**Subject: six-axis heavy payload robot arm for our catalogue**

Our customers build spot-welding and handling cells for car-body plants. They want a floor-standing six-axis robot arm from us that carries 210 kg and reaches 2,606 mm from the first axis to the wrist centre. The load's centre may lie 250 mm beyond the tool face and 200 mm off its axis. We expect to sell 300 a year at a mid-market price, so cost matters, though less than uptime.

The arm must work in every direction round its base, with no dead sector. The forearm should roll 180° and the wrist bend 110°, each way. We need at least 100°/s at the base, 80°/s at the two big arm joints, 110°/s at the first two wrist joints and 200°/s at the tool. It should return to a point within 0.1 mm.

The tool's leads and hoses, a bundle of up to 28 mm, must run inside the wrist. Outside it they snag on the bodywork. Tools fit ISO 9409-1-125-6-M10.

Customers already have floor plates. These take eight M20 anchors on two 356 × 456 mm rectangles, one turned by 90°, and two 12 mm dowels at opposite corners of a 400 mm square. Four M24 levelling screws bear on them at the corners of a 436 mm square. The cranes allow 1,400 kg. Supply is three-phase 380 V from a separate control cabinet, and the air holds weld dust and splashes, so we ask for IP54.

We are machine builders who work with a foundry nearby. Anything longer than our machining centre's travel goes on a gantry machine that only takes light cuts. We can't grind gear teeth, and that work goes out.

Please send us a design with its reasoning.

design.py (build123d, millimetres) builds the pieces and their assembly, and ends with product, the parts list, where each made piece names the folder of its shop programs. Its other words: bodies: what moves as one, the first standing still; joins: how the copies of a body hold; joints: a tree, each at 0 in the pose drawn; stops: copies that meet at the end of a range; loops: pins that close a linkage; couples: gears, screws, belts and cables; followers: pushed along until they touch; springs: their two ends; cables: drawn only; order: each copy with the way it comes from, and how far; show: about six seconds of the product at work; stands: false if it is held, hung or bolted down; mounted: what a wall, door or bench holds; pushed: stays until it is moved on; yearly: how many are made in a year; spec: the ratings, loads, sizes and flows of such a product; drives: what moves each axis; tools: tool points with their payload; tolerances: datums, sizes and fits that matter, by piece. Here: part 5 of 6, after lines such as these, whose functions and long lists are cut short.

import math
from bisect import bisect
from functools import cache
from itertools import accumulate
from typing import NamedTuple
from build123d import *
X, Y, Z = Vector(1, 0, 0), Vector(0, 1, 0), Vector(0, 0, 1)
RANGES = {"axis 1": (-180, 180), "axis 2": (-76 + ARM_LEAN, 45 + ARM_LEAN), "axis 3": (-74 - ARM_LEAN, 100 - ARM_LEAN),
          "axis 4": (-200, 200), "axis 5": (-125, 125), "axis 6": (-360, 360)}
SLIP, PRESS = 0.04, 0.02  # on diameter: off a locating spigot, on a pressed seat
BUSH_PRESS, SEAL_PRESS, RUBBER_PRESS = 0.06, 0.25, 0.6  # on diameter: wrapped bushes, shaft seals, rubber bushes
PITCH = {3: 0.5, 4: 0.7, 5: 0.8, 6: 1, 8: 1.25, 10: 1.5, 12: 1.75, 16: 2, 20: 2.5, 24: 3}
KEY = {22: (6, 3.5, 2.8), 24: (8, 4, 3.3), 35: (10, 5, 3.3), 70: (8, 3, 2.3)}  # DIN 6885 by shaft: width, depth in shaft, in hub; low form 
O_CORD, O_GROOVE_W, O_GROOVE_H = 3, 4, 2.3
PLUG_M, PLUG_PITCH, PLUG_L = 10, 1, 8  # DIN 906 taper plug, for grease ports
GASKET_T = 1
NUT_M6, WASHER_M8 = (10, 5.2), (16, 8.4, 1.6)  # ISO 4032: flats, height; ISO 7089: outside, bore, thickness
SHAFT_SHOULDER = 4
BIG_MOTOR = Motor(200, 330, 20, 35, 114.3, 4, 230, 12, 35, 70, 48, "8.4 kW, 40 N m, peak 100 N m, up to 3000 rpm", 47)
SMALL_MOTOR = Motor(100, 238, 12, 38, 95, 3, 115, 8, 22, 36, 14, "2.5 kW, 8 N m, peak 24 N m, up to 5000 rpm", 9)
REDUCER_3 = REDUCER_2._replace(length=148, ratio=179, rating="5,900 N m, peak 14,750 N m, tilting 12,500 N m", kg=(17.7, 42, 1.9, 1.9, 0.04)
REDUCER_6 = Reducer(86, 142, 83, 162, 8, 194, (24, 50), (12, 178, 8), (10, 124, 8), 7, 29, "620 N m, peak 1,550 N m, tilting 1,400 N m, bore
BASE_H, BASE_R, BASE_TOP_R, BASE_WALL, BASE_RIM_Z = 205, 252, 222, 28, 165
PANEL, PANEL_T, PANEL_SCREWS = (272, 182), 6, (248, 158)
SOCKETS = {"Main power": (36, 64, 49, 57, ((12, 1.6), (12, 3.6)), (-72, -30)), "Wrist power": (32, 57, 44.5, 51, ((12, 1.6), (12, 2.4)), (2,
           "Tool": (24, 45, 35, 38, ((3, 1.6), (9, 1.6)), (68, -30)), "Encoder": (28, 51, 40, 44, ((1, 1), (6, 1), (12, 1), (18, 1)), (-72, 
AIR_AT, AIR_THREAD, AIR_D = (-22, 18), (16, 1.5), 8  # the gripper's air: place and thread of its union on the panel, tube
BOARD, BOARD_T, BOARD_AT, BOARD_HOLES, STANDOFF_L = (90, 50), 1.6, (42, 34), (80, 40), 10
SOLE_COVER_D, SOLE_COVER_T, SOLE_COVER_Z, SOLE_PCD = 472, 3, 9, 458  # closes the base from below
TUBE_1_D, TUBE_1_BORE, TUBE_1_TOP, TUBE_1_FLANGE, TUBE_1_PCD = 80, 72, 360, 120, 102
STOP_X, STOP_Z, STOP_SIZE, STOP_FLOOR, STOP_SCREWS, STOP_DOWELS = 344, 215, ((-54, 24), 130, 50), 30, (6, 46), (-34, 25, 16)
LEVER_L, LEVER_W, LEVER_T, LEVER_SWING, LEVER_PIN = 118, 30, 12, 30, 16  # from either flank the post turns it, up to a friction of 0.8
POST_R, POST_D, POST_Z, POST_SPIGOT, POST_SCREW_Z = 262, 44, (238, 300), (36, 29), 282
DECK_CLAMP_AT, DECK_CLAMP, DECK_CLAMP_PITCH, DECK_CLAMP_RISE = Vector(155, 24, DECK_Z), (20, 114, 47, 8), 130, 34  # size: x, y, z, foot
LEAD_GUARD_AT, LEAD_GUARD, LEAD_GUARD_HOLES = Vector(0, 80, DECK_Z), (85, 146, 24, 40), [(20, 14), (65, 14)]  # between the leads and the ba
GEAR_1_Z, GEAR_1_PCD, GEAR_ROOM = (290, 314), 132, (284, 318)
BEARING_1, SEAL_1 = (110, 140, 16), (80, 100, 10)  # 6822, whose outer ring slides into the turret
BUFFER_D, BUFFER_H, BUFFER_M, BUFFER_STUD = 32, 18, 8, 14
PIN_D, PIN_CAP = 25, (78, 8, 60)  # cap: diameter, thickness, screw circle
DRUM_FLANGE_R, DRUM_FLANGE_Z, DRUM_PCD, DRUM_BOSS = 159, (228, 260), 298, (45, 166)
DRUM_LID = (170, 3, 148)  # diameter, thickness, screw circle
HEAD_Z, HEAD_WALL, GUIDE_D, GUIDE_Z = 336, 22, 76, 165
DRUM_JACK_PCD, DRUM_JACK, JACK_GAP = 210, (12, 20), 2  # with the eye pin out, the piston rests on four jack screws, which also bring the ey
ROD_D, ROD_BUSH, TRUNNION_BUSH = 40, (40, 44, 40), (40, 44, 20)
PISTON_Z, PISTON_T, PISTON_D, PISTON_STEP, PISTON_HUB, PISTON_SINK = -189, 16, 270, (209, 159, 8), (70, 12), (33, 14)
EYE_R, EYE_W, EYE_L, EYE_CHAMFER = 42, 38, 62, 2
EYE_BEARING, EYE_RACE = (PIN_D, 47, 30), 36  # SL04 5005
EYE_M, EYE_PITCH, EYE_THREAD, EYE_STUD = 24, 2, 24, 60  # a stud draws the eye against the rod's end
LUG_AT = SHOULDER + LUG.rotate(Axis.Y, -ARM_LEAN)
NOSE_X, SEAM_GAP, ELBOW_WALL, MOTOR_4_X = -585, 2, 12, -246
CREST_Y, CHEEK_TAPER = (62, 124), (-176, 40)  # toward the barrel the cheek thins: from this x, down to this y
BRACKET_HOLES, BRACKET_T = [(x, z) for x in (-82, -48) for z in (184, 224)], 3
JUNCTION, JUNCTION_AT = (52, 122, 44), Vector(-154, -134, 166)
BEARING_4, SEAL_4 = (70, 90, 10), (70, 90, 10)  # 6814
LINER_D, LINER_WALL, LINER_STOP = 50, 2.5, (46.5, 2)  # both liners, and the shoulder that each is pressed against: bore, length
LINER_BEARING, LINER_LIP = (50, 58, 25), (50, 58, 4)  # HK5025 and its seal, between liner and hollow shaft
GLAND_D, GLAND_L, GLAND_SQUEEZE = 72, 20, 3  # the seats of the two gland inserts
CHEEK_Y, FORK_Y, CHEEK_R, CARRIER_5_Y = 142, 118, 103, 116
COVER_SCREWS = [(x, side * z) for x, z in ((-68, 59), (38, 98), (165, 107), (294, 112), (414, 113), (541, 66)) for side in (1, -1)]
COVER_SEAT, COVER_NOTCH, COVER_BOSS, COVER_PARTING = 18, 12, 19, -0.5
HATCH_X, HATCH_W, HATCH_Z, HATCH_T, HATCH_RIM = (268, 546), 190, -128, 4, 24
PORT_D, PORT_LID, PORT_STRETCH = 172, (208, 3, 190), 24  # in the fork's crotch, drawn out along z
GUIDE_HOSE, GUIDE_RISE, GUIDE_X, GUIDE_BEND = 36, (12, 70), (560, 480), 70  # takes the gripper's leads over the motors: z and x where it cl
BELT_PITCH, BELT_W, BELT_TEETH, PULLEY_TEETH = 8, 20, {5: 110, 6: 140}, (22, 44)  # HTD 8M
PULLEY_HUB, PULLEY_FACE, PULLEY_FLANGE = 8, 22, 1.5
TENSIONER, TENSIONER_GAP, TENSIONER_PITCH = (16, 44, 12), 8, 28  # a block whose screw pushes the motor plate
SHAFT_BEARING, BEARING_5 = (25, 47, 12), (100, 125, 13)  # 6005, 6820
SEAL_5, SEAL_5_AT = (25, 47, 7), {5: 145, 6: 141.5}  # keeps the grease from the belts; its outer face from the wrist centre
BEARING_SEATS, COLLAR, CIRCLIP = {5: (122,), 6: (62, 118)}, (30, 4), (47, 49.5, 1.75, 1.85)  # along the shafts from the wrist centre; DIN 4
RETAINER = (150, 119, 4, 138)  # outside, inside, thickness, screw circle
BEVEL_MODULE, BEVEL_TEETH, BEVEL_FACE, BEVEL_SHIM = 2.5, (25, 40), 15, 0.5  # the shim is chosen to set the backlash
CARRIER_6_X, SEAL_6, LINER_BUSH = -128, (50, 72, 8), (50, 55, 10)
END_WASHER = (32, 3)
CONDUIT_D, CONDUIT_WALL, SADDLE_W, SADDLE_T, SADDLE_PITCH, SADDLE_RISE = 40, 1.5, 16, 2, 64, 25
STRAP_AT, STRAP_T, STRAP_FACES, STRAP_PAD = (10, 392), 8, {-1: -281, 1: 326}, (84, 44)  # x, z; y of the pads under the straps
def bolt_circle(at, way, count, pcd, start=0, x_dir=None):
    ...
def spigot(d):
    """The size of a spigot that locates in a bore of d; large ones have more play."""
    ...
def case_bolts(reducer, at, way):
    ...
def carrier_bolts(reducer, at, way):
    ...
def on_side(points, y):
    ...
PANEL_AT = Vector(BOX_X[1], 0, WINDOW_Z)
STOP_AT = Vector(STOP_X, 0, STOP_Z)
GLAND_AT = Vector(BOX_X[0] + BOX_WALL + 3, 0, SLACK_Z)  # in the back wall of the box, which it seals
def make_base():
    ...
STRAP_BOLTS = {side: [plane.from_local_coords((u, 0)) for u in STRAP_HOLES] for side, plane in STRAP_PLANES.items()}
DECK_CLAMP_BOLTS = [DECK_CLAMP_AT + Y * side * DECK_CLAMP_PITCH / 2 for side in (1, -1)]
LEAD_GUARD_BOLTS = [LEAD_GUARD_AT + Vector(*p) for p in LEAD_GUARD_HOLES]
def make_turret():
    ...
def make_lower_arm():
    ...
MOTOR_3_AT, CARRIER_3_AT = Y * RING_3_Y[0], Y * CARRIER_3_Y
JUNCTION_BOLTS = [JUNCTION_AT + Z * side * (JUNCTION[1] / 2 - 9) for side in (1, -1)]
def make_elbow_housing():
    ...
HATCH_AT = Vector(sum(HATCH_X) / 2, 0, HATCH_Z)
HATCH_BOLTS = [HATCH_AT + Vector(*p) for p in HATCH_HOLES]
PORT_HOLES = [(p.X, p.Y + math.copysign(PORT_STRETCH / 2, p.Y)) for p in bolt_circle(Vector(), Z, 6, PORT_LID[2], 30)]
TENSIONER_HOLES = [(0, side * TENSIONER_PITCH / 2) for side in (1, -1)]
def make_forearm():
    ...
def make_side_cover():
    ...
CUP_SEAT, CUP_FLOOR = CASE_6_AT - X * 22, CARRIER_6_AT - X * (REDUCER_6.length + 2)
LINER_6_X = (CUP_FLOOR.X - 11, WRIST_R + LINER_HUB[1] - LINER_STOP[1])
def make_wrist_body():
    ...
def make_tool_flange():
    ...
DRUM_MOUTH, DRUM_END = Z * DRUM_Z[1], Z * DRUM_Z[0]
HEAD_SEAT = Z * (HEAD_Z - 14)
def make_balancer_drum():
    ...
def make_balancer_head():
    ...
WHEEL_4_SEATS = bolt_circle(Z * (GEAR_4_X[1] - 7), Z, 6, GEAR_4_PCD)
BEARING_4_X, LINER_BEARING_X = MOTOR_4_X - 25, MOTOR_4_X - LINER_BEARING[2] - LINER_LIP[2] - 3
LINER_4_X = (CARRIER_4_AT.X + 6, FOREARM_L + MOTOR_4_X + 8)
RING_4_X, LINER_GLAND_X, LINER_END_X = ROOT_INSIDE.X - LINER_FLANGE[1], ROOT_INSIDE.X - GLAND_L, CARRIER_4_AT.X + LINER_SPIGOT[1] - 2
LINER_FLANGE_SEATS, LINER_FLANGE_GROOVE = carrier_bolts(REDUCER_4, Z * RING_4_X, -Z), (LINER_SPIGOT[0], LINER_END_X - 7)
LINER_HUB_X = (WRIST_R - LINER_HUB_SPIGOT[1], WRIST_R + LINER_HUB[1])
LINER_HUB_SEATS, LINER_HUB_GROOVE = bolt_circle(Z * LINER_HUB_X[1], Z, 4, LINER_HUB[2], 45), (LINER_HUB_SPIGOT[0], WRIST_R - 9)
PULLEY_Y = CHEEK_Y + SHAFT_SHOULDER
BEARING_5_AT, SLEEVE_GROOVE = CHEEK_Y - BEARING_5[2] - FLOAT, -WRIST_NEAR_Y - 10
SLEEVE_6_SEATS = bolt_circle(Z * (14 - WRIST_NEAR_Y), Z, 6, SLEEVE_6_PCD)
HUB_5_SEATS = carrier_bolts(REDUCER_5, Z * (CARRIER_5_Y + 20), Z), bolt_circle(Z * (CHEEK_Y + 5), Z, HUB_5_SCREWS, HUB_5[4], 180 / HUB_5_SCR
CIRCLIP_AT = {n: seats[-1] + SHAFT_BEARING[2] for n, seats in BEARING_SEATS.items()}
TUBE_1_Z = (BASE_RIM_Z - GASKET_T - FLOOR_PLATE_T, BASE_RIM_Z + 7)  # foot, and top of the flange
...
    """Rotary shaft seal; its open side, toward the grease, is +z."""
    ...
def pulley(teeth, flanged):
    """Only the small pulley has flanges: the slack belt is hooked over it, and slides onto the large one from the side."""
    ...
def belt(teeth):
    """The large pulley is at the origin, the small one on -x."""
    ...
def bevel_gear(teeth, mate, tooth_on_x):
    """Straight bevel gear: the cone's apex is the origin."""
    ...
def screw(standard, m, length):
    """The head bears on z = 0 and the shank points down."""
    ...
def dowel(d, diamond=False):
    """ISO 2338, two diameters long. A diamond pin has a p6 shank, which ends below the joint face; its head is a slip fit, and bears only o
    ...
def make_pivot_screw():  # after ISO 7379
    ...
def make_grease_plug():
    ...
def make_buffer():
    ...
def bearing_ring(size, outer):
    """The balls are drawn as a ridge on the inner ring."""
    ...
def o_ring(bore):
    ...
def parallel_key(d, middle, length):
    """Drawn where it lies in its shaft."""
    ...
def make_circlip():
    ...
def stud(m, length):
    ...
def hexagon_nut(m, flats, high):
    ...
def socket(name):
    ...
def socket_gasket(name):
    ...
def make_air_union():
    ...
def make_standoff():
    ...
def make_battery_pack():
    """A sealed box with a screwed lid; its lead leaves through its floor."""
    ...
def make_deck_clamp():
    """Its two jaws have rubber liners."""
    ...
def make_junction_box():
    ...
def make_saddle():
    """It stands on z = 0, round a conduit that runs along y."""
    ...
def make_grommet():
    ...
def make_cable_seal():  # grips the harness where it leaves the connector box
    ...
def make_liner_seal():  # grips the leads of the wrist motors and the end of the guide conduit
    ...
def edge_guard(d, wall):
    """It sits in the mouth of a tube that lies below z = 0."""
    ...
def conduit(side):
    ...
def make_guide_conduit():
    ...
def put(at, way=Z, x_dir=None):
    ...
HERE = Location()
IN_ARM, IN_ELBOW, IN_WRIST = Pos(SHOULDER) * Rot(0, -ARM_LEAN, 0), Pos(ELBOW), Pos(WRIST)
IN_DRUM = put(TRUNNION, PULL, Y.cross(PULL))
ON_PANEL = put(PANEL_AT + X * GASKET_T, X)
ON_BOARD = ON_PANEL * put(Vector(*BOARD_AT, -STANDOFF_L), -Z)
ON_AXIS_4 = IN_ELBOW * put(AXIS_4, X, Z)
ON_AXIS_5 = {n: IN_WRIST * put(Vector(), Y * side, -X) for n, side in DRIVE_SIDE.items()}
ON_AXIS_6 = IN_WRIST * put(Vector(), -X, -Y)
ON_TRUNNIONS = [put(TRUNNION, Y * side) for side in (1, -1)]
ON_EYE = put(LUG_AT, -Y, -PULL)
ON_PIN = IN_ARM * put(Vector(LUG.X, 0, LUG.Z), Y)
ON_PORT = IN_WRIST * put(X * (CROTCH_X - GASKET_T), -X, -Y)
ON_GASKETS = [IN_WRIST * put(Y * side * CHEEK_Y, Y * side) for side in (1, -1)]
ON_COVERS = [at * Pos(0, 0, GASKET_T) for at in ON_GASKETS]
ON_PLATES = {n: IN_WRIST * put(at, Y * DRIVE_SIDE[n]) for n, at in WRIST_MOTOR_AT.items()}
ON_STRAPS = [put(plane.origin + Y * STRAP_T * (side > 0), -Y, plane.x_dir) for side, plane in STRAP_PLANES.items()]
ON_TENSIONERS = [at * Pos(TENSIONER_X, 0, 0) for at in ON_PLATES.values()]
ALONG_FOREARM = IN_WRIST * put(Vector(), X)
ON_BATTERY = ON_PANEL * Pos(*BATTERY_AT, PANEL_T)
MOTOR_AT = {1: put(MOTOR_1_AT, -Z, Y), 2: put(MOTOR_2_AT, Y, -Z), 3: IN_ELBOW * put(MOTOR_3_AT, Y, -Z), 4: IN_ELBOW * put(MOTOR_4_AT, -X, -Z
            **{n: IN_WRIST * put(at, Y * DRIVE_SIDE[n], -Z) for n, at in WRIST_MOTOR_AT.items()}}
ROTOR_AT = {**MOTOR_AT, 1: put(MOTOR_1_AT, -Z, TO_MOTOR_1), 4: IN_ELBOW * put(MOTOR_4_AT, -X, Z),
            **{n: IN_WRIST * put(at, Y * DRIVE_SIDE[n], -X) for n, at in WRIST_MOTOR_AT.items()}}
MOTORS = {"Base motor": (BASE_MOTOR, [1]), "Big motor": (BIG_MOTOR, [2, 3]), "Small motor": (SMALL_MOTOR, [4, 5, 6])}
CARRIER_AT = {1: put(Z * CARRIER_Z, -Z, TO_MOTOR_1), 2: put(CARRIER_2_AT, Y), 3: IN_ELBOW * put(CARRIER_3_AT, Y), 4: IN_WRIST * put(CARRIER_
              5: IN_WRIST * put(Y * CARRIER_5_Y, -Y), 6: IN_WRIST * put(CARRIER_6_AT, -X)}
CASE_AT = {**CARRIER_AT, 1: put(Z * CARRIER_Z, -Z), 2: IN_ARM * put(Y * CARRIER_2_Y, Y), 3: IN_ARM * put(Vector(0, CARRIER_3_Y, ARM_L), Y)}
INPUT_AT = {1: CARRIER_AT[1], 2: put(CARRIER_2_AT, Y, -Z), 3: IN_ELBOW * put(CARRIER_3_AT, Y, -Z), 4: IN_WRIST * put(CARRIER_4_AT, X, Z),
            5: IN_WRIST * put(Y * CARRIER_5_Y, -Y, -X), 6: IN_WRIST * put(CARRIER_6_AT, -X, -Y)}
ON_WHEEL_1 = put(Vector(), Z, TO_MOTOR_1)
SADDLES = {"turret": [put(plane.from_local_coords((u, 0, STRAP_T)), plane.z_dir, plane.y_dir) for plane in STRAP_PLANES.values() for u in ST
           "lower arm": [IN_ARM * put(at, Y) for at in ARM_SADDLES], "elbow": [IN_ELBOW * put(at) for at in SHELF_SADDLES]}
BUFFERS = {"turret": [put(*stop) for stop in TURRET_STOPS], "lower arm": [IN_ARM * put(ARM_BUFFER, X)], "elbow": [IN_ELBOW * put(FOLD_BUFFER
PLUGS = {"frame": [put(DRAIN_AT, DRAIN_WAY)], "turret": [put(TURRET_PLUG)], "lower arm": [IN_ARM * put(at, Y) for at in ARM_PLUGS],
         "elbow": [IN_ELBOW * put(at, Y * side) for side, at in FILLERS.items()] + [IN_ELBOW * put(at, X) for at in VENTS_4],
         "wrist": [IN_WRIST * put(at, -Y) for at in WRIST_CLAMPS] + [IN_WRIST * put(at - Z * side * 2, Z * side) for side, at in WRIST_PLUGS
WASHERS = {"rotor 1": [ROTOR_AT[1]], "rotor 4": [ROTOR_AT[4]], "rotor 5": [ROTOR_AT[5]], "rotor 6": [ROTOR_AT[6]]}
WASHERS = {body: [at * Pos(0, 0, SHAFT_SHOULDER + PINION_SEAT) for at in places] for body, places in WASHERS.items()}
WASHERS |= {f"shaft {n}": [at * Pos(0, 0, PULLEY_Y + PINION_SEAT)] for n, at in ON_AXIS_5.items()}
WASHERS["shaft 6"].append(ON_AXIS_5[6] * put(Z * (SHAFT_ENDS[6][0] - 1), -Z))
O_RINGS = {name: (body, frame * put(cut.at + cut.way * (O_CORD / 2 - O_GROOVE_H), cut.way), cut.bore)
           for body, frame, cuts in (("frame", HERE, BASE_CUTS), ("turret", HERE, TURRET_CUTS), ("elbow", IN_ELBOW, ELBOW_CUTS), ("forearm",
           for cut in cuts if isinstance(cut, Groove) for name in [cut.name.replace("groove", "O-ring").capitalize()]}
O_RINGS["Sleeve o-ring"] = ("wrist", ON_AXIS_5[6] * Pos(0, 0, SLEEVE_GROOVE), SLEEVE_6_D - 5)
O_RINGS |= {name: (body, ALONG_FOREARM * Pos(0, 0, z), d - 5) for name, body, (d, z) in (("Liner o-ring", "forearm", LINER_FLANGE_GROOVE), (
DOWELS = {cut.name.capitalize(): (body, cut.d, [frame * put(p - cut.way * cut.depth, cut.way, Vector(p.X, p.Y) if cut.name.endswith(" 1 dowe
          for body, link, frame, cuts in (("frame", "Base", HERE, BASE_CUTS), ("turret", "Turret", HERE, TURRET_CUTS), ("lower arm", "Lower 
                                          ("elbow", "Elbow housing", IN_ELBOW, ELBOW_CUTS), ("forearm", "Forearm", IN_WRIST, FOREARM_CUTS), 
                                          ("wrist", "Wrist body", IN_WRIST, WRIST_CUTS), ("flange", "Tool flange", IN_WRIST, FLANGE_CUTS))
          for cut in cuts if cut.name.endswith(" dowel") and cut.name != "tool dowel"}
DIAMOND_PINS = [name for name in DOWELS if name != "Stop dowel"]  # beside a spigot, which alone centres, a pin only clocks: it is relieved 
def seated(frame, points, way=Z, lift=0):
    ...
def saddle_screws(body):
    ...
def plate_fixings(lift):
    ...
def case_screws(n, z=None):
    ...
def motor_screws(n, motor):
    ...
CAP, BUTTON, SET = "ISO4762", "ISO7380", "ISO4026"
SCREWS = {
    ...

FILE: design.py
    "Blanking screw": ("turret", BUTTON, 6, 8, [at for frame in ON_TRUNNIONS for at in seated(frame, TRUNNION_PULLERS)]),
    "Deck clamp screw": ("turret", CAP, 6, 20, seated(HERE, DECK_CLAMP_BOLTS, Z, DECK_CLAMP[3])),
    "Guard screw": ("turret", CAP, 6, 12, seated(HERE, LEAD_GUARD_BOLTS, Z, BRACKET_T)),
    "Strap screw": ("turret", BUTTON, 6, 16, [at for side, points in STRAP_BOLTS.items() for at in seated(HERE, points, Y * side, STRAP_T)]),
    "Turret clamp screw": ("turret", CAP, 6, 8, saddle_screws("turret")),
    "Input 2 screw": ("rotor 2", CAP, 8, 45, seated(INPUT_AT[2], [Z * INPUT_SOCKET[2][2]])),
    "Input 3 screw": ("rotor 3", CAP, 8, 45, seated(INPUT_AT[3], [Z * INPUT_SOCKET[3][2]])),
    "Case 2 screw": ("lower arm", CAP, 12, 45, case_screws(2)),
    "Case 3 screw": ("lower arm", CAP, 12, 45, case_screws(3)),
    "Pin screw": ("lower arm", CAP, 6, 16, seated(ON_PIN, PIN_SEATS)),
    "Arm clamp screw": ("lower arm", CAP, 6, 12, saddle_screws("lower arm")),
    "Head screw": ("drum", CAP, 8, 40, seated(IN_DRUM, bolt_circle(HEAD_SEAT, Z, 12, DRUM_PCD, 15))),
    "Lid screw": ("drum", BUTTON, 6, 12, seated(IN_DRUM, bolt_circle(DRUM_END, -Z, 6, DRUM_LID[2]), -Z, DRUM_LID[1])),
    "Jack screw": ("drum", SET, *DRUM_JACK, seated(IN_DRUM, bolt_circle(Z * (PISTON_Z - JACK_GAP - DRUM_JACK[1]), -Z, 4, DRUM_JACK_PCD, 45), -Z)),
    "Piston screw": ("rod", CAP, 20, 45, seated(IN_DRUM, [Z * PISTON_SEAT], -Z)),
    "Carrier 3 screw": ("elbow", CAP, 16, 50, seated(IN_ELBOW, carrier_bolts(REDUCER_3, MOTOR_3_AT + Y * 17, -Y), -Y)),
    "Motor 3 screw": ("elbow", CAP, 12, 40, motor_screws(3, BIG_MOTOR)),
    "Motor 4 screw": ("elbow", CAP, 8, 25, motor_screws(4, SMALL_MOTOR)),
    "Case 4 screw": ("elbow", CAP, 10, 35, case_screws(4)),
    "Bracket screw": ("elbow", CAP, 6, 12, [at for side, y in zip((-1, 1), CREST_Y) for at in seated(IN_ELBOW, on_side(BRACKET_HOLES, y), Y * side, BRACKET_T)]),
    "Elbow clamp screw": ("elbow", CAP, 6, 12, saddle_screws("elbow")),
    "Junction screw": ("elbow", CAP, 5, 16, seated(IN_ELBOW, JUNCTION_BOLTS, -Y, 8)),
    "Wheel screw": ("shaft 4", CAP, 6, 30, seated(ON_AXIS_4, WHEEL_4_SEATS)),
    "Carrier 4 screw": ("forearm", CAP, 16, 60, seated(ALONG_FOREARM, LINER_FLANGE_SEATS, -Z)),
    "Port screw": ("forearm", BUTTON, 5, 12, seated(ON_PORT, PORT_HOLES, Z, PORT_LID[1])),
    "Carrier 5 screw": ("forearm", CAP, 10, 40, seated(ON_AXIS_5[5], HUB_5_SEATS[0])),
    "Hub screw": ("forearm", CAP, 8, 20, seated(ON_AXIS_5[5], HUB_5_SEATS[1])),
    "Retainer screw": ("forearm", CAP, 5, 12, seated(ON_AXIS_5[6], ring_of(6, RETAINER[3]), Z, CHEEK_Y + RETAINER[2])),
    "Wrist motor screw": ("forearm", CAP, 8, 20, motor_screws(5, SMALL_MOTOR) + motor_screws(6, SMALL_MOTOR)),
    "Plate screw": ("forearm", CAP, 8, 25, plate_fixings(WASHER_M8[2])),
    "Tensioner screw": ("forearm", CAP, 5, 20, [at for frame in ON_TENSIONERS for at in seated(frame, TENSIONER_HOLES, Z, TENSIONER[2])]),
    "Belt screw": ("forearm", CAP, 6, 30, [frame * put(Vector(TENSIONER[0] / 2 + TENSIONER_GAP - 30, 0, TENSIONER[2] / 2), -X) for frame in ON_TENSIONERS]),
    "Cover screw": ("forearm", CAP, 5, 30, [at for frame in ON_COVERS for at in seated(frame, COVER_SCREWS, Z, COVER_SEAT)]),
    "Hatch screw": ("forearm", BUTTON, 5, 12, seated(IN_WRIST, HATCH_BOLTS, -Z, GASKET_T + HATCH_T)),
    "Case 5 screw": ("wrist", CAP, 8, 30, case_screws(5)),
    "Sleeve screw": ("wrist", CAP, 6, 25, seated(ON_AXIS_5[6], SLEEVE_6_SEATS)),
    "Liner hub screw": ("wrist", CAP, 5, 16, seated(ALONG_FOREARM, LINER_HUB_SEATS)),
    "Carrier 6 screw": ("wrist", CAP, 8, 80, seated(CARRIER_AT[6], carrier_holes(6), Z, carrier_end(6) - THROUGH_CARRIER[6])),
    "Flange screw": ("flange", CAP, 8, 40, seated(IN_WRIST, case_bolts(REDUCER_6, CUP_SEAT, -X), -X)),
}
NUTS = {"frame": seated(ON_PANEL, [EARTH_AT], -Z), "elbow": [at * put(Z * -(SADDLE_T + BRACKET_T), -Z) for at in saddle_screws("elbow")]}
BEARINGS = {  # name: size, designation, grams, [(place, body of the outer ring, body of the inner ring)]
    "Gear bearing": (BEARING_1, "6822 C3", 500, [(Pos(0, 0, GEAR_ROOM[1]), "turret", "centre gear")]),
    "Shaft bearing": (BEARING_4, "6814 C3", 140, [(ON_AXIS_4 * Pos(0, 0, BEARING_4_X), "elbow", "shaft 4")]),
    "Wrist bearing": (BEARING_5, "6820-2RS", 310, [(ON_AXIS_5[6] * Pos(0, 0, BEARING_5_AT), "forearm", "wrist")]),
    "Pulley bearing": (SHAFT_BEARING, "6005", 80, [(ON_AXIS_5[n] * Pos(0, 0, z), {5: "forearm", 6: "wrist"}[n], f"shaft {n}") for n, seats in BEARING_SEATS.items() for z in seats]),
}


def placed(shape, places):
    return [at * shape for at in (sum(places.values(), []) if isinstance(places, dict) else places)]


def screws(name):
    return placed(screw(*SCREWS[name][1:4]), SCREWS[name][4])


def dowels(name):
    return placed(dowel(DOWELS[name][1], name in DIAMOND_PINS), DOWELS[name][2])


def on_panel(name, shape, lift=0):
    return ON_PANEL * Pos(*SOCKET_AT[name], PANEL_T + lift) * shape(name)


def motors(name, part):
    size, numbers = MOTORS[name]
    return placed(part(size), [(ROTOR_AT if part is motor_rotor else MOTOR_AT)[n] for n in numbers])


def rings(name, outer):
    return placed(bearing_ring(BEARINGS[name][0], outer), [at for at, *_ in BEARINGS[name][3]])


def main_bearings(n):
    return placed(reducer_bearing(n), [CASE_AT[n] * Pos(0, 0, z) for z in bearing_places(REDUCERS[n])])


def output_seal(n):
    unit = REDUCERS[n]
    return CASE_AT[n] * Pos(0, 0, unit.body_from) * lip_seal(spigot(unit.carrier_d), unit.carrier_d + 2 * OUTPUT_SEAL[0], OUTPUT_SEAL[1])


def unit_ring(n, part):
    bore, z = UNIT_RINGS[n][part]
    return CARRIER_AT[n] * Pos(0, 0, z) * o_ring(bore)

def liner_mouths():
    return [IN_WRIST * put(X * x, way) for x, way in ((LINER_4_X[1], X), (LINER_6_X[0], -X), (LINER_HUB_X[1], X))]


def o_ring_at(name):
    return O_RINGS[name][1] * o_ring(O_RINGS[name][2])


if __name__ == "__main__":
    assembly = Compound(children=[
        HERE * make_base(),  # Base-1
        HERE * make_turret(),  # Turret-1
        IN_ARM * make_lower_arm(),  # Lower arm-1
        IN_ELBOW * make_elbow_housing(),  # Elbow housing-1
        IN_WRIST * make_forearm(),  # Forearm-1
        IN_WRIST * make_wrist_body(),  # Wrist body-1
        IN_WRIST * make_tool_flange(),  # Tool flange-1
        *placed(make_side_cover(), ON_COVERS),  # Side cover
        *placed(make_cover_gasket(), ON_GASKETS),  # Cover gasket

        put(Z * BASE_RIM_Z, -Z) * make_floor_gasket(),  # Floor gasket-1
        put(Z * (BASE_RIM_Z - GASKET_T), -Z) * make_floor_plate(),  # Floor plate-1
        put(Z * SOLE_COVER_Z, -Z) * make_sole_gasket(),  # Sole gasket-1
        put(Z * (SOLE_COVER_Z - GASKET_T), -Z) * make_sole_cover(),  # Sole cover-1
        HERE * make_cable_tube(),  # Cable tube-1
        *placed(edge_guard(TUBE_1_D, (TUBE_1_D - TUBE_1_BORE) / 2), [put(Z * TUBE_1_Z[0], -Z), put(Z * TUBE_1_TOP)]),  # Tube edge guard
        put(GLAND_AT, -X, -Z) * make_cable_seal(),  # Cable seal-1
        put(PANEL_AT, X) * make_panel_gasket(),  # Panel gasket-1
        ON_PANEL * make_connector_panel(),  # Connector panel-1
        on_panel("Main power", socket_gasket),  # Main power gasket-1
        on_panel("Wrist power", socket_gasket),  # Wrist power gasket-1
        on_panel("Tool", socket_gasket),  # Tool gasket-1
        on_panel("Encoder", socket_gasket),  # Encoder gasket-1
        on_panel("Main power", socket, GASKET_T),  # Main power socket-1
        on_panel("Wrist power", socket, GASKET_T),  # Wrist power socket-1
        on_panel("Tool", socket, GASKET_T),  # Tool socket-1
        on_panel("Encoder", socket, GASKET_T),  # Encoder socket-1
        ON_PANEL * Pos(*AIR_AT, PANEL_T) * make_air_union(),  # Air union-1
        *placed(make_standoff(), seated(ON_PANEL, BOARD_POSTS, -Z)),  # Standoff
        ON_BOARD * make_battery_board(),  # Battery board-1
        ON_BATTERY * make_battery_pack(),  # Battery pack-1
        Pos(STOP_AT) * make_stop_block(),  # Stop block-1
        Pos(STOP_AT + Z * STOP_FLOOR) * make_swing_lever(),  # Swing lever-1
        Pos(STOP_AT + Z * STOP_FLOOR) * make_pivot_screw(),  # Pivot screw-1
        Pos(-POST_R, 0, 0) * make_stop_post(),  # Stop post-1
        ON_WHEEL_1 * make_centre_gear(),  # Centre gear-1
        ROTOR_AT[1] * make_pinion_1(),  # Pinion 1-1
        put(Z * (GEAR_ROOM[1] + BEARING_1[2] + 5 + SEAL_1[2]), -Z) * lip_seal(*SEAL_1),  # Tube seal-1
        Pos(DECK_CLAMP_AT) * make_deck_clamp(),  # Deck clamp-1
        Pos(LEAD_GUARD_AT) * make_lead_guard(),  # Lead guard-1
        *placed(make_conduit_strap(), ON_STRAPS),  # Conduit strap
        HERE * conduit(-1),  # Near conduit-1
        HERE * conduit(1),  # Far conduit-1
        *placed(make_saddle(), SADDLES),  # Conduit clamp
        *placed(make_buffer(), BUFFERS),  # Buffer
        *placed(make_grease_plug(), PLUGS),  # Grease plug
        *placed(hexagon_nut(6, *NUT_M6), NUTS),  # Nut

        IN_DRUM * make_balancer_drum(),  # Balancer drum-1
        IN_DRUM * make_balancer_head(),  # Balancer head-1
        IN_DRUM * put(DRUM_END, -Z) * make_drum_lid(),  # Drum lid-1
        IN_DRUM * make_piston(),  # Piston-1
        IN_DRUM * make_balancer_rod(),  # Balancer rod-1
        IN_DRUM * Pos(0, 0, SPRING_SEATS["outer"][0]) * make_outer_spring(),  # Outer spring-1
        IN_DRUM * Pos(0, 0, SPRING_SEATS["inner"][0]) * make_inner_spring(),  # Inner spring-1
        *placed(tube(ROD_BUSH[1] + BUSH_PRESS, ROD_BUSH[0] + 0.08, 0, ROD_BUSH[2]), seated(IN_DRUM, [Z * GUIDE_Z, Z * (HEAD_Z - ROD_BUSH[2] - 1)])),  # Rod bush
        *placed(tube(TRUNNION_BUSH[1] + BUSH_PRESS, TRUNNION_BUSH[0], -TRUNNION_BUSH[2], 0), [IN_DRUM * put(Y * side * DRUM_BOSS[1], Y * side) for side in (1, -1)]),  # Trunnion bush
        *placed(make_trunnion_pin(), ON_TRUNNIONS),  # Trunnion pin
        ON_EYE * make_rod_eye(),  # Rod eye-1
        ON_EYE * tube(EYE_BEARING[1], EYE_RACE + 0.06, 0.5 - EYE_BEARING[2] / 2, EYE_BEARING[2] / 2 - 0.5),  # Eye bearing outer ring-1
        ON_EYE * tube(EYE_RACE, PIN_D, -EYE_BEARING[2] / 2, EYE_BEARING[2] / 2),  # Eye bearing inner ring-1
        ON_EYE * put(X * (EYE_L - EYE_THREAD + 1), X) * stud(EYE_M, EYE_STUD),  # Eye stud-1
        *placed(make_eye_spacer(), [put(LUG_AT, Y * side) for side in (1, -1)]),  # Eye spacer
        ON_PIN * make_eye_pin(),  # Eye pin-1

        ON_AXIS_4 * make_hollow_shaft(),  # Hollow shaft-1
        ON_AXIS_4 * make_wheel_4(),  # Wheel 4-1
        ON_AXIS_4 * parallel_key(*KEYS[4]),  # Shaft key-1
        ROTOR_AT[4] * make_pinion_4(),  # Pinion 4-1
        ON_AXIS_4 * put(Z * (MOTOR_4_X - 2), -Z) * lip_seal(*SEAL_4),  # Shaft seal-1
        ON_AXIS_4 * Pos(0, 0, LINER_BEARING_X) * tube(LINER_BEARING[1], LINER_BEARING[0] + SLIP, 0, LINER_BEARING[2]),  # Liner bearing-1
        ON_AXIS_4 * put(Z * (MOTOR_4_X - 1), -Z) * lip_seal(*LINER_LIP),  # Liner lip seal-1
        IN_ELBOW * Pos(0, CREST_Y[0], 0) * make_near_bracket(),  # Near bracket-1
        IN_ELBOW * Pos(0, CREST_Y[1], 0) * make_far_bracket(),  # Far bracket-1
        IN_ELBOW * put(JUNCTION_AT, -Y) * make_junction_box(),  # Junction box-1

        ALONG_FOREARM * make_forearm_liner(),  # Forearm liner-1
        ALONG_FOREARM * make_liner_flange(),  # Liner flange-1
        ALONG_FOREARM * Pos(0, 0, LINER_GLAND_X) * make_liner_seal(),  # Liner seal-1
        IN_WRIST * make_guide_conduit(),  # Guide conduit-1
        *placed(edge_guard(LINER_D, LINER_WALL), liner_mouths()),  # Liner edge guard
        ON_PORT * Pos(0, 0, -GASKET_T) * make_port_gasket(),  # Port gasket-1
        ON_PORT * make_port_lid(),  # Port lid-1
        ON_PORT * Pos(*GROMMET_AT) * make_grommet(),  # Grommet-1
        IN_WRIST * put(HATCH_AT, -Z) * make_hatch_gasket(),  # Hatch gasket-1
        IN_WRIST * put(HATCH_AT - Z * GASKET_T, -Z) * make_hatch(),  # Hatch-1
        *placed(make_motor_plate(), list(ON_PLATES.values())),  # Motor plate
        *placed(tube(*WASHER_M8[:2], 0, WASHER_M8[2]), plate_fixings(0)),  # Plate washer
        *placed(make_tensioner(), ON_TENSIONERS),  # Tensioner
        *placed(pulley(PULLEY_TEETH[0], True), [ROTOR_AT[n] * Pos(0, 0, SHAFT_SHOULDER) for n in (5, 6)]),  # Small pulley
        *placed(pulley(PULLEY_TEETH[1], False), [at * Pos(0, 0, PULLEY_Y) for at in ON_AXIS_5.values()]),  # Large pulley
        ON_AXIS_5[5] * Pos(0, 0, PULLEY_Y + PULLEY_HUB + PULLEY_FLANGE + PULLEY_FACE / 2) * belt(BELT_TEETH[5]),  # Belt 5-1
        ON_AXIS_5[6] * Pos(0, 0, PULLEY_Y + PULLEY_HUB + PULLEY_FLANGE + PULLEY_FACE / 2) * belt(BELT_TEETH[6]),  # Belt 6-1
        *placed(make_end_washer(), WASHERS),  # End washer
        *placed(Pos(0, 0, END_WASHER[1]) * screw(BUTTON, 8, 16), WASHERS),  # End screw
        ON_AXIS_5[5] * make_hub_5(),  # Hub 5-1
        ON_AXIS_5[5] * make_shaft_5(),  # Shaft 5-1
        ON_AXIS_5[5] * parallel_key(*KEYS[5]),  # Input key-1
        *placed(parallel_key(*KEYS["pulley"]), list(ON_AXIS_5.values())),  # Pulley key
        *placed(make_circlip(), [at * Pos(0, 0, CIRCLIP_AT[n]) for n, at in ON_AXIS_5.items()]),  # Circlip
        *placed(lip_seal(*SEAL_5), [at * put(Z * SEAL_5_AT[n], -Z) for n, at in ON_AXIS_5.items()]),  # Pulley seal
        ON_AXIS_5[6] * make_bevel_sleeve(),  # Bevel sleeve-1
        ON_AXIS_5[6] * make_bevel_shaft(),  # Bevel shaft-1
        ON_AXIS_5[6] * make_bearing_spacer(),  # Bearing spacer-1
        ON_AXIS_5[6] * parallel_key(*KEYS[6]),  # Bevel key-1
        ON_AXIS_5[6] * Pos(0, 0, CHEEK_Y) * make_bearing_retainer(),  # Bearing retainer-1
        ON_AXIS_5[6] * Pos(0, 0, BEARING_SEATS[6][0] - COLLAR[1]) * tube(COLLAR[0], SMALL_MOTOR.shaft_d, -BEVEL_SHIM, 0),  # Bevel shim-1
        ON_AXIS_5[6] * bevel_gear(*BEVEL_TEETH, True),  # Bevel pinion-1
        ON_AXIS_6 * bevel_gear(*BEVEL_TEETH[::-1], False),  # Bevel wheel-1
        ALONG_FOREARM * make_wrist_liner(),  # Wrist liner-1
        ALONG_FOREARM * make_liner_hub(),  # Liner hub-1
        CASE_AT[6] * Pos(0, 0, REDUCER_6.length) * tube(LINER_BUSH[1] + BUSH_PRESS, LINER_BUSH[0] + 0.08, -LINER_BUSH[2], 0),  # Liner bush-1
        IN_WRIST * put(CUP_FLOOR - X * (SEAL_6[2] + 1), X) * lip_seal(*SEAL_6),  # Flange seal-1

        *motors("Base motor", motor_housing),  # Base motor housing
        *motors("Base motor", motor_stator),  # Base motor stator
        *motors("Base motor", motor_rotor),  # Base motor rotor
        *motors("Base motor", motor_brake),  # Base motor brake
        *motors("Base motor", motor_encoder),  # Base motor encoder
        *motors("Big motor", motor_housing),  # Big motor housing
        *motors("Big motor", motor_stator),  # Big motor stator
        *motors("Big motor", motor_rotor),  # Big motor rotor
        *motors("Big motor", motor_brake),  # Big motor brake
        *motors("Big motor", motor_encoder),  # Big motor encoder
        *motors("Small motor", motor_housing),  # Small motor housing
        *motors("Small motor", motor_stator),  # Small motor stator
        *motors("Small motor", motor_rotor),  # Small motor rotor
        *motors("Small motor", motor_brake),  # Small motor brake
        *motors("Small motor", motor_encoder),  # Small motor encoder

        CASE_AT[1] * reducer_case(1),  # Reducer 1 case-1
        CARRIER_AT[1] * reducer_carrier(1),  # Reducer 1 carrier-1
        INPUT_AT[1] * reducer_input(1),  # Reducer 1 input-1
        *main_bearings(1),  # Reducer 1 main bearing
        output_seal(1),  # Reducer 1 output seal-1
        CASE_AT[2] * reducer_case(2),  # Reducer 2 case-1
        CARRIER_AT[2] * reducer_carrier(2),  # Reducer 2 carrier-1
        INPUT_AT[2] * reducer_input(2),  # Reducer 2 input-1
        *main_bearings(2),  # Reducer 2 main bearing
        output_seal(2),  # Reducer 2 output seal-1
        unit_ring(2, "case"),  # Reducer 2 case o-ring-1
        CASE_AT[3] * reducer_case(3),  # Reducer 3 case-1
        CARRIER_AT[3] * reducer_carrier(3),  # Reducer 3 carrier-1
        INPUT_AT[3] * reducer_input(3),  # Reducer 3 input-1
        *main_bearings(3),  # Reducer 3 main bearing
        output_seal(3),  # Reducer 3 output seal-1
        unit_ring(3, "case"),  # Reducer 3 case o-ring-1
        CASE_AT[4] * reducer_case(4),  # Reducer 4 case-1
        CARRIER_AT[4] * reducer_carrier(4),  # Reducer 4 carrier-1
        INPUT_AT[4] * reducer_input(4),  # Reducer 4 input-1
        *main_bearings(4),  # Reducer 4 main bearing
        output_seal(4),  # Reducer 4 output seal-1
        unit_ring(4, "case"),  # Reducer 4 case o-ring-1
        unit_ring(4, "input"),  # Reducer 4 input o-ring-1
        CASE_AT[5] * reducer_case(5),  # Reducer 5 case-1
        CARRIER_AT[5] * reducer_carrier(5),  # Reducer 5 carrier-1
        INPUT_AT[5] * reducer_input(5),  # Reducer 5 input-1
        *main_bearings(5),  # Reducer 5 main bearing
        output_seal(5),  # Reducer 5 output seal-1
        unit_ring(5, "case"),  # Reducer 5 case o-ring-1
        unit_ring(5, "carrier"),  # Reducer 5 carrier o-ring-1
        CASE_AT[6] * reducer_case(6),  # Reducer 6 case-1
        CARRIER_AT[6] * reducer_carrier(6),  # Reducer 6 carrier-1
        INPUT_AT[6] * reducer_input(6),  # Reducer 6 input-1
        *main_bearings(6),  # Reducer 6 main bearing
        output_seal(6),  # Reducer 6 output seal-1
        unit_ring(6, "case"),  # Reducer 6 case o-ring-1
        unit_ring(6, "carrier"),  # Reducer 6 carrier o-ring-1

        *rings("Gear bearing", True),  # Gear bearing outer ring
        *rings("Gear bearing", False),  # Gear bearing inner ring
        *rings("Shaft bearing", True),  # Shaft bearing outer ring
        *rings("Shaft bearing", False),  # Shaft bearing inner ring
        *rings("Wrist bearing", True),  # Wrist bearing outer ring
        *rings("Wrist bearing", False),  # Wrist bearing inner ring
        *rings("Pulley bearing", True),  # Pulley bearing outer ring
        *rings("Pulley bearing", False),  # Pulley bearing inner ring
        o_ring_at("Ring o-ring"),  # Ring o-ring-1
        o_ring_at("Carrier o-ring"),  # Carrier o-ring-1
        o_ring_at("Motor 1 o-ring"),  # Motor 1 o-ring-1
        o_ring_at("Motor 2 o-ring"),  # Motor 2 o-ring-1
        o_ring_at("Carrier 2 o-ring"),  # Carrier 2 o-ring-1
        o_ring_at("Motor 4 o-ring"),  # Motor 4 o-ring-1
        o_ring_at("Motor 3 o-ring"),  # Motor 3 o-ring-1
        o_ring_at("Carrier 3 o-ring"),  # Carrier 3 o-ring-1
        o_ring_at("Carrier 4 o-ring"),  # Carrier 4 o-ring-1
        o_ring_at("Sleeve o-ring"),  # Sleeve o-ring-1
        o_ring_at("Liner o-ring"),  # Liner o-ring-1
        o_ring_at("Hub o-ring"),  # Hub o-ring-1

        *dowels("Case 1 dowel"),  # Case 1 dowel
        *dowels("Carrier 1 dowel"),  # Carrier 1 dowel
        *dowels("Case 2 dowel"),  # Case 2 dowel
        *dowels("Carrier 2 dowel"),  # Carrier 2 dowel
        *dowels("Case 3 dowel"),  # Case 3 dowel
        *dowels("Carrier 3 dowel"),  # Carrier 3 dowel
        *dowels("Case 4 dowel"),  # Case 4 dowel
        *dowels("Carrier 4 dowel"),  # Carrier 4 dowel
        *dowels("Case 5 dowel"),  # Case 5 dowel
        *dowels("Carrier 5 dowel"),  # Carrier 5 dowel
        *dowels("Case 6 dowel"),  # Case 6 dowel
        *dowels("Carrier 6 dowel"),  # Carrier 6 dowel
        *dowels("Hub dowel"),  # Hub dowel
        *dowels("Stop dowel"),  # Stop dowel

        *screws("Levelling screw"),  # Levelling screw
        *screws("Ring screw"),  # Ring screw
        *screws("Floor screw"),  # Floor screw
        *screws("Sole screw"),  # Sole screw
        *screws("Tube screw"),  # Tube screw
        *screws("Stop screw"),  # Stop screw
        *screws("Panel screw"),  # Panel screw
        *screws("Socket screw"),  # Socket screw
        *screws("Earth screw"),  # Earth screw
        *screws("Board screw"),  # Board screw
        *screws("Battery screw"),  # Battery screw
        *screws("Centre gear screw"),  # Centre gear screw
        *screws("Carrier 1 screw"),  # Carrier 1 screw
        *screws("Motor 1 screw"),  # Motor 1 screw
        *screws("Post screw"),  # Post screw
        *screws("Carrier 2 screw"),  # Carrier 2 screw
        *screws("Motor 2 screw"),  # Motor 2 screw
        *screws("Trunnion screw"),  # Trunnion screw
        *screws("Blanking screw"),  # Blanking screw
        *screws("Deck clamp screw"),  # Deck clamp screw
        *screws("Guard screw"),  # Guard screw
        *screws("Strap screw"),  # Strap screw
        *screws("Turret clamp screw"),  # Turret clamp screw
        *screws("Input 2 screw"),  # Input 2 screw
        *screws("Input 3 screw"),  # Input 3 screw
        *screws("Case 2 screw"),  # Case 2 screw
        *screws("Case 3 screw"),  # Case 3 screw
        *screws("Pin screw"),  # Pin screw
        *screws("Arm clamp screw"),  # Arm clamp screw
        *screws("Head screw"),  # Head screw
        *screws("Lid screw"),  # Lid screw
        *screws("Jack screw"),  # Jack screw
        *screws("Piston screw"),  # Piston screw
        *screws("Carrier 3 screw"),  # Carrier 3 screw
        *screws("Motor 3 screw"),  # Motor 3 screw
        *screws("Motor 4 screw"),  # Motor 4 screw
        *screws("Case 4 screw"),  # Case 4 screw
        *screws("Bracket screw"),  # Bracket screw
        *screws("Elbow clamp screw"),  # Elbow clamp screw
        *screws("Junction screw"),  # Junction screw
        *screws("Wheel screw"),  # Wheel screw
        *screws("Carrier 4 screw"),  # Carrier 4 screw
        *screws("Port screw"),  # Port screw
        *screws("Carrier 5 screw"),  # Carrier 5 screw
        *screws("Hub screw"),  # Hub screw
        *screws("Retainer screw"),  # Retainer screw
        *screws("Wrist motor screw"),  # Wrist motor screw
        *screws("Plate screw"),  # Plate screw
        *screws("Tensioner screw"),  # Tensioner screw
        *screws("Belt screw"),  # Belt screw
        *screws("Cover screw"),  # Cover screw
        *screws("Hatch screw"),  # Hatch screw
        *screws("Case 5 screw"),  # Case 5 screw
        *screws("Sleeve screw"),  # Sleeve screw
        *screws("Liner hub screw"),  # Liner hub screw
        *screws("Carrier 6 screw"),  # Carrier 6 screw
        *screws("Flange screw"),  # Flange screw
    ])


# ======================================================================== pieces
WHITE, DARK = "#ebebeb paint", "#3b3c3d paint"
IRON, LIGHT_ALLOY, MILD, GEAR_STEEL, ALLOY, C45 = "ductile iron", "aluminium A356", "mild steel S235", "case-hardening steel 16MnCr5", "alloy steel 42CrMo4", "steel C45"
RACE_STEEL = "bearing steel 100Cr6"
MADE = [
    (IRON, WHITE, ["Base", "Turret", "Lower arm", "Elbow housing", "Wrist body", "Balancer drum", "Balancer head"]),
    (IRON, DARK, ["Tool flange"]),
    (LIGHT_ALLOY, WHITE, ["Forearm", "Side cover"]),
    (MILD, WHITE, ["Connector panel", "Sole cover", "Drum lid", "Port lid"]),
    (C45, WHITE, ["Stop post"]),
    (MILD, DARK, ["Conduit strap", "Near bracket", "Far bracket", "Hatch", "Lead guard"]),
    (MILD, "blackened steel", ["Floor plate", "Motor plate", "Bearing retainer", "Tensioner"]),
    (C45, "blackened steel", ["Stop block", "Swing lever", "Piston", "Hub 5", "Bevel sleeve", "Bearing spacer", "Eye spacer", "End washer", "Liner flange", "Liner hub"]),
    (C45, "steel", ["Cable tube"]),
    (RACE_STEEL, "ground steel", ["Forearm liner", "Wrist liner"]),
    (GEAR_STEEL, "steel", ["Centre gear", "Pinion 1", "Wheel 4", "Pinion 4"]),
    (ALLOY, "steel", ["Hollow shaft", "Shaft 5", "Bevel shaft"]),
    (ALLOY, "blackened steel", ["Trunnion pin", "Eye pin"]),
    ("hardened shaft steel", "chrome", ["Balancer rod"]),
    ("spring steel", "black paint", ["Outer spring", "Inner spring"]),
    ("rubber NBR", "black rubber", ["Cover gasket", "Hatch gasket", "Panel gasket", "Sole gasket", "Floor gasket", "Port gasket"]),
    ("FR4", "green", ["Battery board"]),
    (C45, "blackened steel", ["Rod eye"]),
]
MOTOR_SHARES = {"housing": 0.3, "stator": 0.38, "rotor": 0.2, "brake": 0.1, "encoder": 0.02}  # of a unit's mass
REDUCER_PARTS = ("case", "carrier", "input", "main bearing", "output seal")


def threads(points, way, m, length, male=False, pitch=None):
    return [{"male": male, "d": m, "pitch": pitch or PITCH[m], "from": p, "to": p + way * length} for p in points]


def bought(name, material, finish, grams, cut=None):
    return {"bought": name, "material": material, "finish": finish, "grams": grams, **({"threads": cut} if cut else {})}


def motor_parts(name, m):
    sold = f"AC servo motor, {m.side} frame, 380 V, {m.rating}, with 24 V brake, absolute encoder and thermistor"
    looks = {"housing": ("aluminium", DARK), "stator": ("steel", "copper"), "rotor": ("steel", "steel"), "brake": ("steel", "blackened steel"), "encoder": ("FR4", "green plastic")}
    end = threads([Z * m.shaft_l], -Z, 8, 19)
    return {f"{name} {part}": bought(sold, *looks[part], round(1000 * m.kg * share), end if part == "rotor" else None) for part, share in MOTOR_SHARES.items()}


def reducer_parts(n, u):
    sold, m = f"cycloidal reducer, {u.flange_d} flange, {u.ratio} to 1, {u.rating}", u.carrier_bolts[2]
    cut = {"carrier": None if n in THROUGH_CARRIER else threads(carrier_holes(n), Z, m, 2 * m + 2),
           "case": threads(case_bolts(u, Z * u.flange[0], Z), Z, u.case_bolts[2], u.flange[1] - u.flange[0]) if n == 6 else None,
           "input": threads(bolt_circle(Z * -2, Z, 6, GEAR_1_PCD), Z, 6, 18) if n == 1 else None}
    looks = {"case": ("steel", DARK), "output seal": ("rubber NBR", "black rubber")}
    return {**{f"Reducer {n} {part}": bought(sold, *looks.get(part, ("steel", "steel")), round(1000 * kg), cut.get(part)) for part, kg in zip(REDUCER_PARTS, u.kg)},
            **{f"Reducer {n} {part} o-ring": bought(sold, *looks["output seal"], round(bore / 36)) for part, (bore, _) in UNIT_RINGS[n].items()}}


def seal(size):
    return bought("rotary shaft seal {} x {} x {}, type A, nbr".format(*size), "rubber NBR", "black rubber", round(size[1] * size[2] / 16))


def key(d, middle, length):
    return bought(f"parallel key DIN 6885 {KEY[d][0]} x {KEY[d][1] + KEY[d][2]:.0f} x {length}", "steel", "steel", round(length * KEY[d][0] * 0.045))


EYE_ROLLERS = "sealed full-complement cylindrical roller bearing SL04 5005, {} x {} x {}, static rating 65 kN".format(*EYE_BEARING)
CONTACTS = {1: 5, 1.6: 13, 2.4: 23, 3.6: 60}  # amperes by pin
PIECES = {
    **{name: {"folder": name.lower().replace(" ", "_"), "material": material, "finish": finish} for material, finish, names in MADE for name in names},
    **{name: {"bought": f"{standard} M{m}x{length}", "finish": "blackened steel" if m > 5 else "zinc steel"} for name, (_, standard, m, length, _) in SCREWS.items()},
    **{part: entry for name, (size, _) in MOTORS.items() for part, entry in motor_parts(name, size).items()},
    **{part: entry for n, unit in REDUCERS.items() for part, entry in reducer_parts(n, unit).items()},
    **{f"{name} {ring} ring": bought("ball bearing {}, {} x {} x {}".format(number, *size), "bearing steel", "ground steel", grams / 2)
       for name, (size, number, grams, _) in BEARINGS.items() for ring in ("outer", "inner")},
    **{name: {"bought": f"ORING {bore}x{O_CORD}", "material": "rubber NBR", "finish": "black rubber"} for name, (_, _, bore) in O_RINGS.items()},
    **{name: {"bought": f"ISO2338 {d}x{2 * d}"} for name, (_, d, *_) in DOWELS.items() if name not in DIAMOND_PINS},
    **{name: bought(f"diamond dowel pin {d} x {2 * d}, shank p6, hardened and ground", "steel", "ground steel", round(d ** 3 / 100)) for name in DIAMOND_PINS for d in [DOWELS[name][1]]},
    "Levelling screw": bought("socket cap screw M24 x 30, 12.9", "steel", "blackened steel", 270, threads([Vector()], -Z, 24, 30, True)),
    "Nut": {"bought": "ISO4032 M6", "finish": "zinc steel"},
    "End screw": {"bought": f"{BUTTON} M8x16"},
    "Plate washer": {"bought": "ISO7089 M8", "finish": "zinc steel"},

    "Pivot screw": bought(f"shoulder screw {LEVER_PIN} x {LEVER_T + 1}, M12, 12.9", "steel", "blackened steel", 75, threads([Vector()], -Z, 12, 16, True)),
    "Grease plug": bought("taper plug for grease ports, M10 x 1, after DIN 906", MILD, "zinc steel", 4, threads([Vector()], -Z, PLUG_M, PLUG_L, True, PLUG_PITCH)),
    "Buffer": bought(f"polyurethane stop buffer {BUFFER_D} x {BUFFER_H}, stud M{BUFFER_M}", "rubber", "black rubber", 32, threads([Vector()], -Z, BUFFER_M, BUFFER_STUD, True)),
    "Tube seal": seal(SEAL_1), "Shaft seal": seal(SEAL_4), "Flange seal": seal(SEAL_6), "Pulley seal": seal(SEAL_5), "Liner lip seal": seal(LINER_LIP),
    "Liner bearing": bought("drawn cup needle roller bearing HK5025, {} x {} x {}".format(*LINER_BEARING), "bearing steel", "ground steel", 90),
    "Liner bush": bought("wrapped composite bush {} x {} x {}".format(*LINER_BUSH), "steel", "bronze", 31),
    "Bevel shim": bought(f"shim ring DIN 988 {SMALL_MOTOR.shaft_d} x {COLLAR[0]} x {BEVEL_SHIM}", "steel", "steel", 1),
    "Shaft key": key(*KEYS[4]), "Input key": key(*KEYS[5]), "Bevel key": key(*KEYS[6]), "Pulley key": key(*KEYS["pulley"]),
    "Circlip": {**bought(f"internal circlip DIN 472 {CIRCLIP[0]} x {CIRCLIP[2]}", "spring steel", "blackened steel", 7), "flexible": True},
    "Rod bush": bought("wrapped composite bush {} x {} x {}".format(*ROD_BUSH), "steel", "bronze", 80),
    "Trunnion bush": bought("wrapped composite bush {} x {} x {}".format(*TRUNNION_BUSH), "steel", "bronze", 40),
    "Eye bearing outer ring": bought(EYE_ROLLERS, "bearing steel", "ground steel", 130),
    "Eye bearing inner ring": bought(EYE_ROLLERS, "bearing steel", "ground steel", 110),
    "Eye stud": bought(f"threaded stud DIN 976 M{EYE_M} x {EYE_PITCH} x {EYE_STUD}, 10.9", "steel", "blackened steel", 190, threads([Vector()], Z, EYE_M, EYE_STUD, True, EYE_PITCH)),
    **{name: bought(f"timing pulley HTD 8M, {teeth} teeth, {BELT_W} wide, {rim} flanges, bore 22 with keyway", metal, metal, grams)
       for name, teeth, rim, metal, grams in zip(("Small pulley", "Large pulley"), PULLEY_TEETH, ("with", "without"), ("steel", "aluminium"), (430, 620))},
    **{f"Belt {n}": {**bought(f"timing belt round-tooth {BELT_PITCH} mm, {BELT_W} wide, endless, {teeth * BELT_PITCH} long, {teeth} teeth",
                                "rubber", "black rubber", round(0.77 * teeth)), "flexible": True}
       for n, teeth in BELT_TEETH.items()},
    **{name: bought(f"straight bevel gear, module {BEVEL_MODULE}, {teeth} teeth, hardened and lapped, with keyway", "steel", "steel", grams)
       for name, teeth, grams in zip(("Bevel pinion", "Bevel wheel"), BEVEL_TEETH, (260, 520))},
    **{f"{name} socket": bought(f"circular panel socket, size {size}, keyed, IP67, 630 V, contacts: " + ", ".join(f"{count} of {CONTACTS[pin]} A" for count, pin in rings),
                                "aluminium", "#77787a paint", 5 * size) for name, (size, *_, rings, _) in SOCKETS.items()},
    **{f"{name} gasket": bought(f"flange gasket, size {size}", "rubber NBR", "black rubber", 2) for name, (size, *_) in SOCKETS.items()},
    "Air union": bought(f"push-in bulkhead union for tube {AIR_D}, M16 x 1.5, with sealing ring, 10 bar", "brass", "nickel", 45, threads([Vector()], -Z, AIR_THREAD[0], PANEL_T + 2, True, AIR_THREAD[1])),
    "Standoff": bought(f"hexagon standoff M3 x {STANDOFF_L}, male and female", "brass", "brass", 2,
                       threads([Vector()], -Z, 3, PANEL_T, True) + threads([Z * STANDOFF_L], -Z, 3, 7)),
    "Battery pack": bought("encoder backup battery 3.6 V, 7.2 Ah, lithium thionyl chloride, fused, in a sealed box IP67 with a screwed lid, with lead and plug", "ABS", "black plastic", 110),
    "Junction box": bought("junction box IP67 with six keyed plugs, 630 V, 60 A, and a coupling for air", "aluminium", DARK, 420),
    "Conduit clamp": bought(f"conduit holder {CONDUIT_D}, two holes", "aluminium", "aluminium", 34),
    "Deck clamp": bought("split cable clamp with rubber liners, for seven cables", "PA6", "black plastic", 120),
    "Cable seal": bought(f"split cable gland insert {GLAND_D}, for nine cables", "rubber NBR", "black rubber", 80),
    "Liner seal": bought(f"split cable gland insert {GLAND_D}, for four cables and a conduit of {GUIDE_HOSE}", "rubber NBR", "black rubber", 75),
    **{f"{name} edge guard": bought(f"rubber cable bush for a bore of {bore:g}", "rubber NBR", "black rubber", 5)
       for name, bore in (("Liner", LINER_D - 2 * LINER_WALL), ("Tube", TUBE_1_BORE))},
    "Grommet": bought("rubber grommet, bore {}, hole {}".format(*GROMMET), "rubber NBR", "black rubber", 7),
    **{name: {**bought(f"polyurethane cable conduit {d}, cut to length", "TPU", "#2e2f30 plastic", grams), "flexible": True}
       for name, d, grams in (("Near conduit", CONDUIT_D, 230), ("Far conduit", CONDUIT_D, 90), ("Guide conduit", GUIDE_HOSE, 80))},
}


# ======================================================================== bodies
def copies(*names):
    """Copies by name: 'Pin' is Pin-1 or all of a group of screws or dowels, ('Pin', 2, 3) are Pin-2 and Pin-3."""
    many = lambda name: range(1, len(SCREWS[name][4] if name in SCREWS else DOWELS[name][2] if name in DOWELS else [HERE]) + 1)
    return [f"{name}-{k}" for item in names for name, *numbers in [(item, *many(item)) if isinstance(item, str) else item] for k in numbers]


def span(name, first, last):
    return name, *range(first, last + 1)


def share(name, places, body):
    """Those copies of a piece that its table of places gives to this body."""
    owners = [owner for owner, spots in places.items() for _ in spots]
    return name, *[k for k, owner in enumerate(owners, 1) if owner == body]


def motor_part(n, *parts):
    return [(f"{name} {part}", numbers.index(n) + 1) for name, (_, numbers) in MOTORS.items() if n in numbers for part in parts]


def stationary(n):
    return motor_part(n, "housing", "stator", "brake", "encoder")


def sealed(n, part):
    """A part of a reducer with its O-ring, if it has one."""
    return [f"Reducer {n} {part}", *[f"Reducer {n} {part} o-ring"] * (part in UNIT_RINGS[n])]


def case(n):
    return [*sealed(n, "case"), (f"Reducer {n} main bearing", 1, 2), f"Reducer {n} output seal"]


def fittings(body):
    """Screws, dowels, nuts, bearing rings, O-rings, clamps, buffers, plugs and end washers of a body."""
    tables = {"Nut": NUTS, "Conduit clamp": SADDLES, "Buffer": BUFFERS, "Grease plug": PLUGS, "End washer": WASHERS, "End screw": WASHERS}
    return [*(name for name, entry in (SCREWS | DOWELS | O_RINGS).items() if entry[0] == body), *(share(name, places, body) for name, places in tables.items()),
            *((f"{name} {ring} ring", k) for name, entry in BEARINGS.items() for k, (_, *owners) in enumerate(entry[3], 1) for ring, owner in zip(("outer", "inner"), owners) if owner == body)]


BODIES = {
    "frame": ["Base", *case(1)],
    "swing lever": ["Swing lever"],
    "turret": ["Turret", "Reducer 1 carrier", "Reducer 2 carrier", *stationary(1), *stationary(2), "Stop post", "Tube seal", "Deck clamp", "Lead guard",
               ("Conduit strap", 1, 2), "Near conduit", "Far conduit", ("Trunnion pin", 1, 2)],
    "centre gear": ["Centre gear", "Reducer 1 input"],
    "rotor 1": [*motor_part(1, "rotor"), "Pinion 1"],
    "lower arm": ["Lower arm", *case(2), *case(3), "Eye pin", ("Eye spacer", 1, 2), "Eye bearing inner ring"],
    "rotor 2": [*motor_part(2, "rotor"), "Reducer 2 input"],
    "drum": ["Balancer drum", "Balancer head", "Drum lid", "Outer spring", "Inner spring", ("Rod bush", 1, 2), ("Trunnion bush", 1, 2)],
    "rod": ["Balancer rod", "Piston", "Rod eye", "Eye stud", "Eye bearing outer ring"],
    "elbow": ["Elbow housing", "Reducer 3 carrier", *case(4), *stationary(3), *stationary(4), "Shaft seal", "Near bracket", "Far bracket", "Junction box"],
    "rotor 3": [*motor_part(3, "rotor"), "Reducer 3 input"],
    "shaft 4": ["Hollow shaft", "Wheel 4", "Shaft key", "Liner bearing", "Liner lip seal", *sealed(4, "input")],
    "rotor 4": [*motor_part(4, "rotor"), "Pinion 4"],
    "forearm": ["Forearm", "Reducer 4 carrier", *sealed(5, "carrier"), *stationary(5), *stationary(6), ("Side cover", 1, 2), ("Cover gasket", 1, 2), ("Motor plate", 1, 2), "Hatch", "Hatch gasket",
                "Forearm liner", "Liner flange", "Liner seal", "Guide conduit", ("Liner edge guard", 1), "Port gasket", "Port lid", "Grommet", ("Tensioner", 1, 2), span("Plate washer", 1, 8),
                "Hub 5", ("Circlip", 1), ("Pulley seal", 1), "Bearing retainer", "Belt 5", "Belt 6"],
    "shaft 5": ["Shaft 5", "Input key", ("Pulley key", 1), ("Large pulley", 1), "Reducer 5 input"],
    "rotor 5": [*motor_part(5, "rotor"), ("Small pulley", 1)],
    "wrist": ["Wrist body", *case(5), *sealed(6, "carrier"), "Bevel sleeve", ("Circlip", 2), ("Pulley seal", 2), "Wrist liner", "Liner hub", ("Liner edge guard", 2, 3)],
    "bevel wheel": ["Bevel wheel", "Reducer 6 input"],
    "shaft 6": ["Bevel shaft", "Bevel pinion", "Bevel shim", "Bevel key", "Bearing spacer", ("Pulley key", 2), ("Large pulley", 2)],
    "rotor 6": [*motor_part(6, "rotor"), ("Small pulley", 2)],
    "flange": ["Tool flange", *case(6), "Flange seal", "Liner bush"],
}


# ======================================================================== joints
def hinge(name, on, moves, at, axis, **more):
    return {"name": name, "type": "hinge", "on": on, "moves": moves, "at": at, "axis": axis, **({"range": RANGES[name]} if name in RANGES else {}), **more}
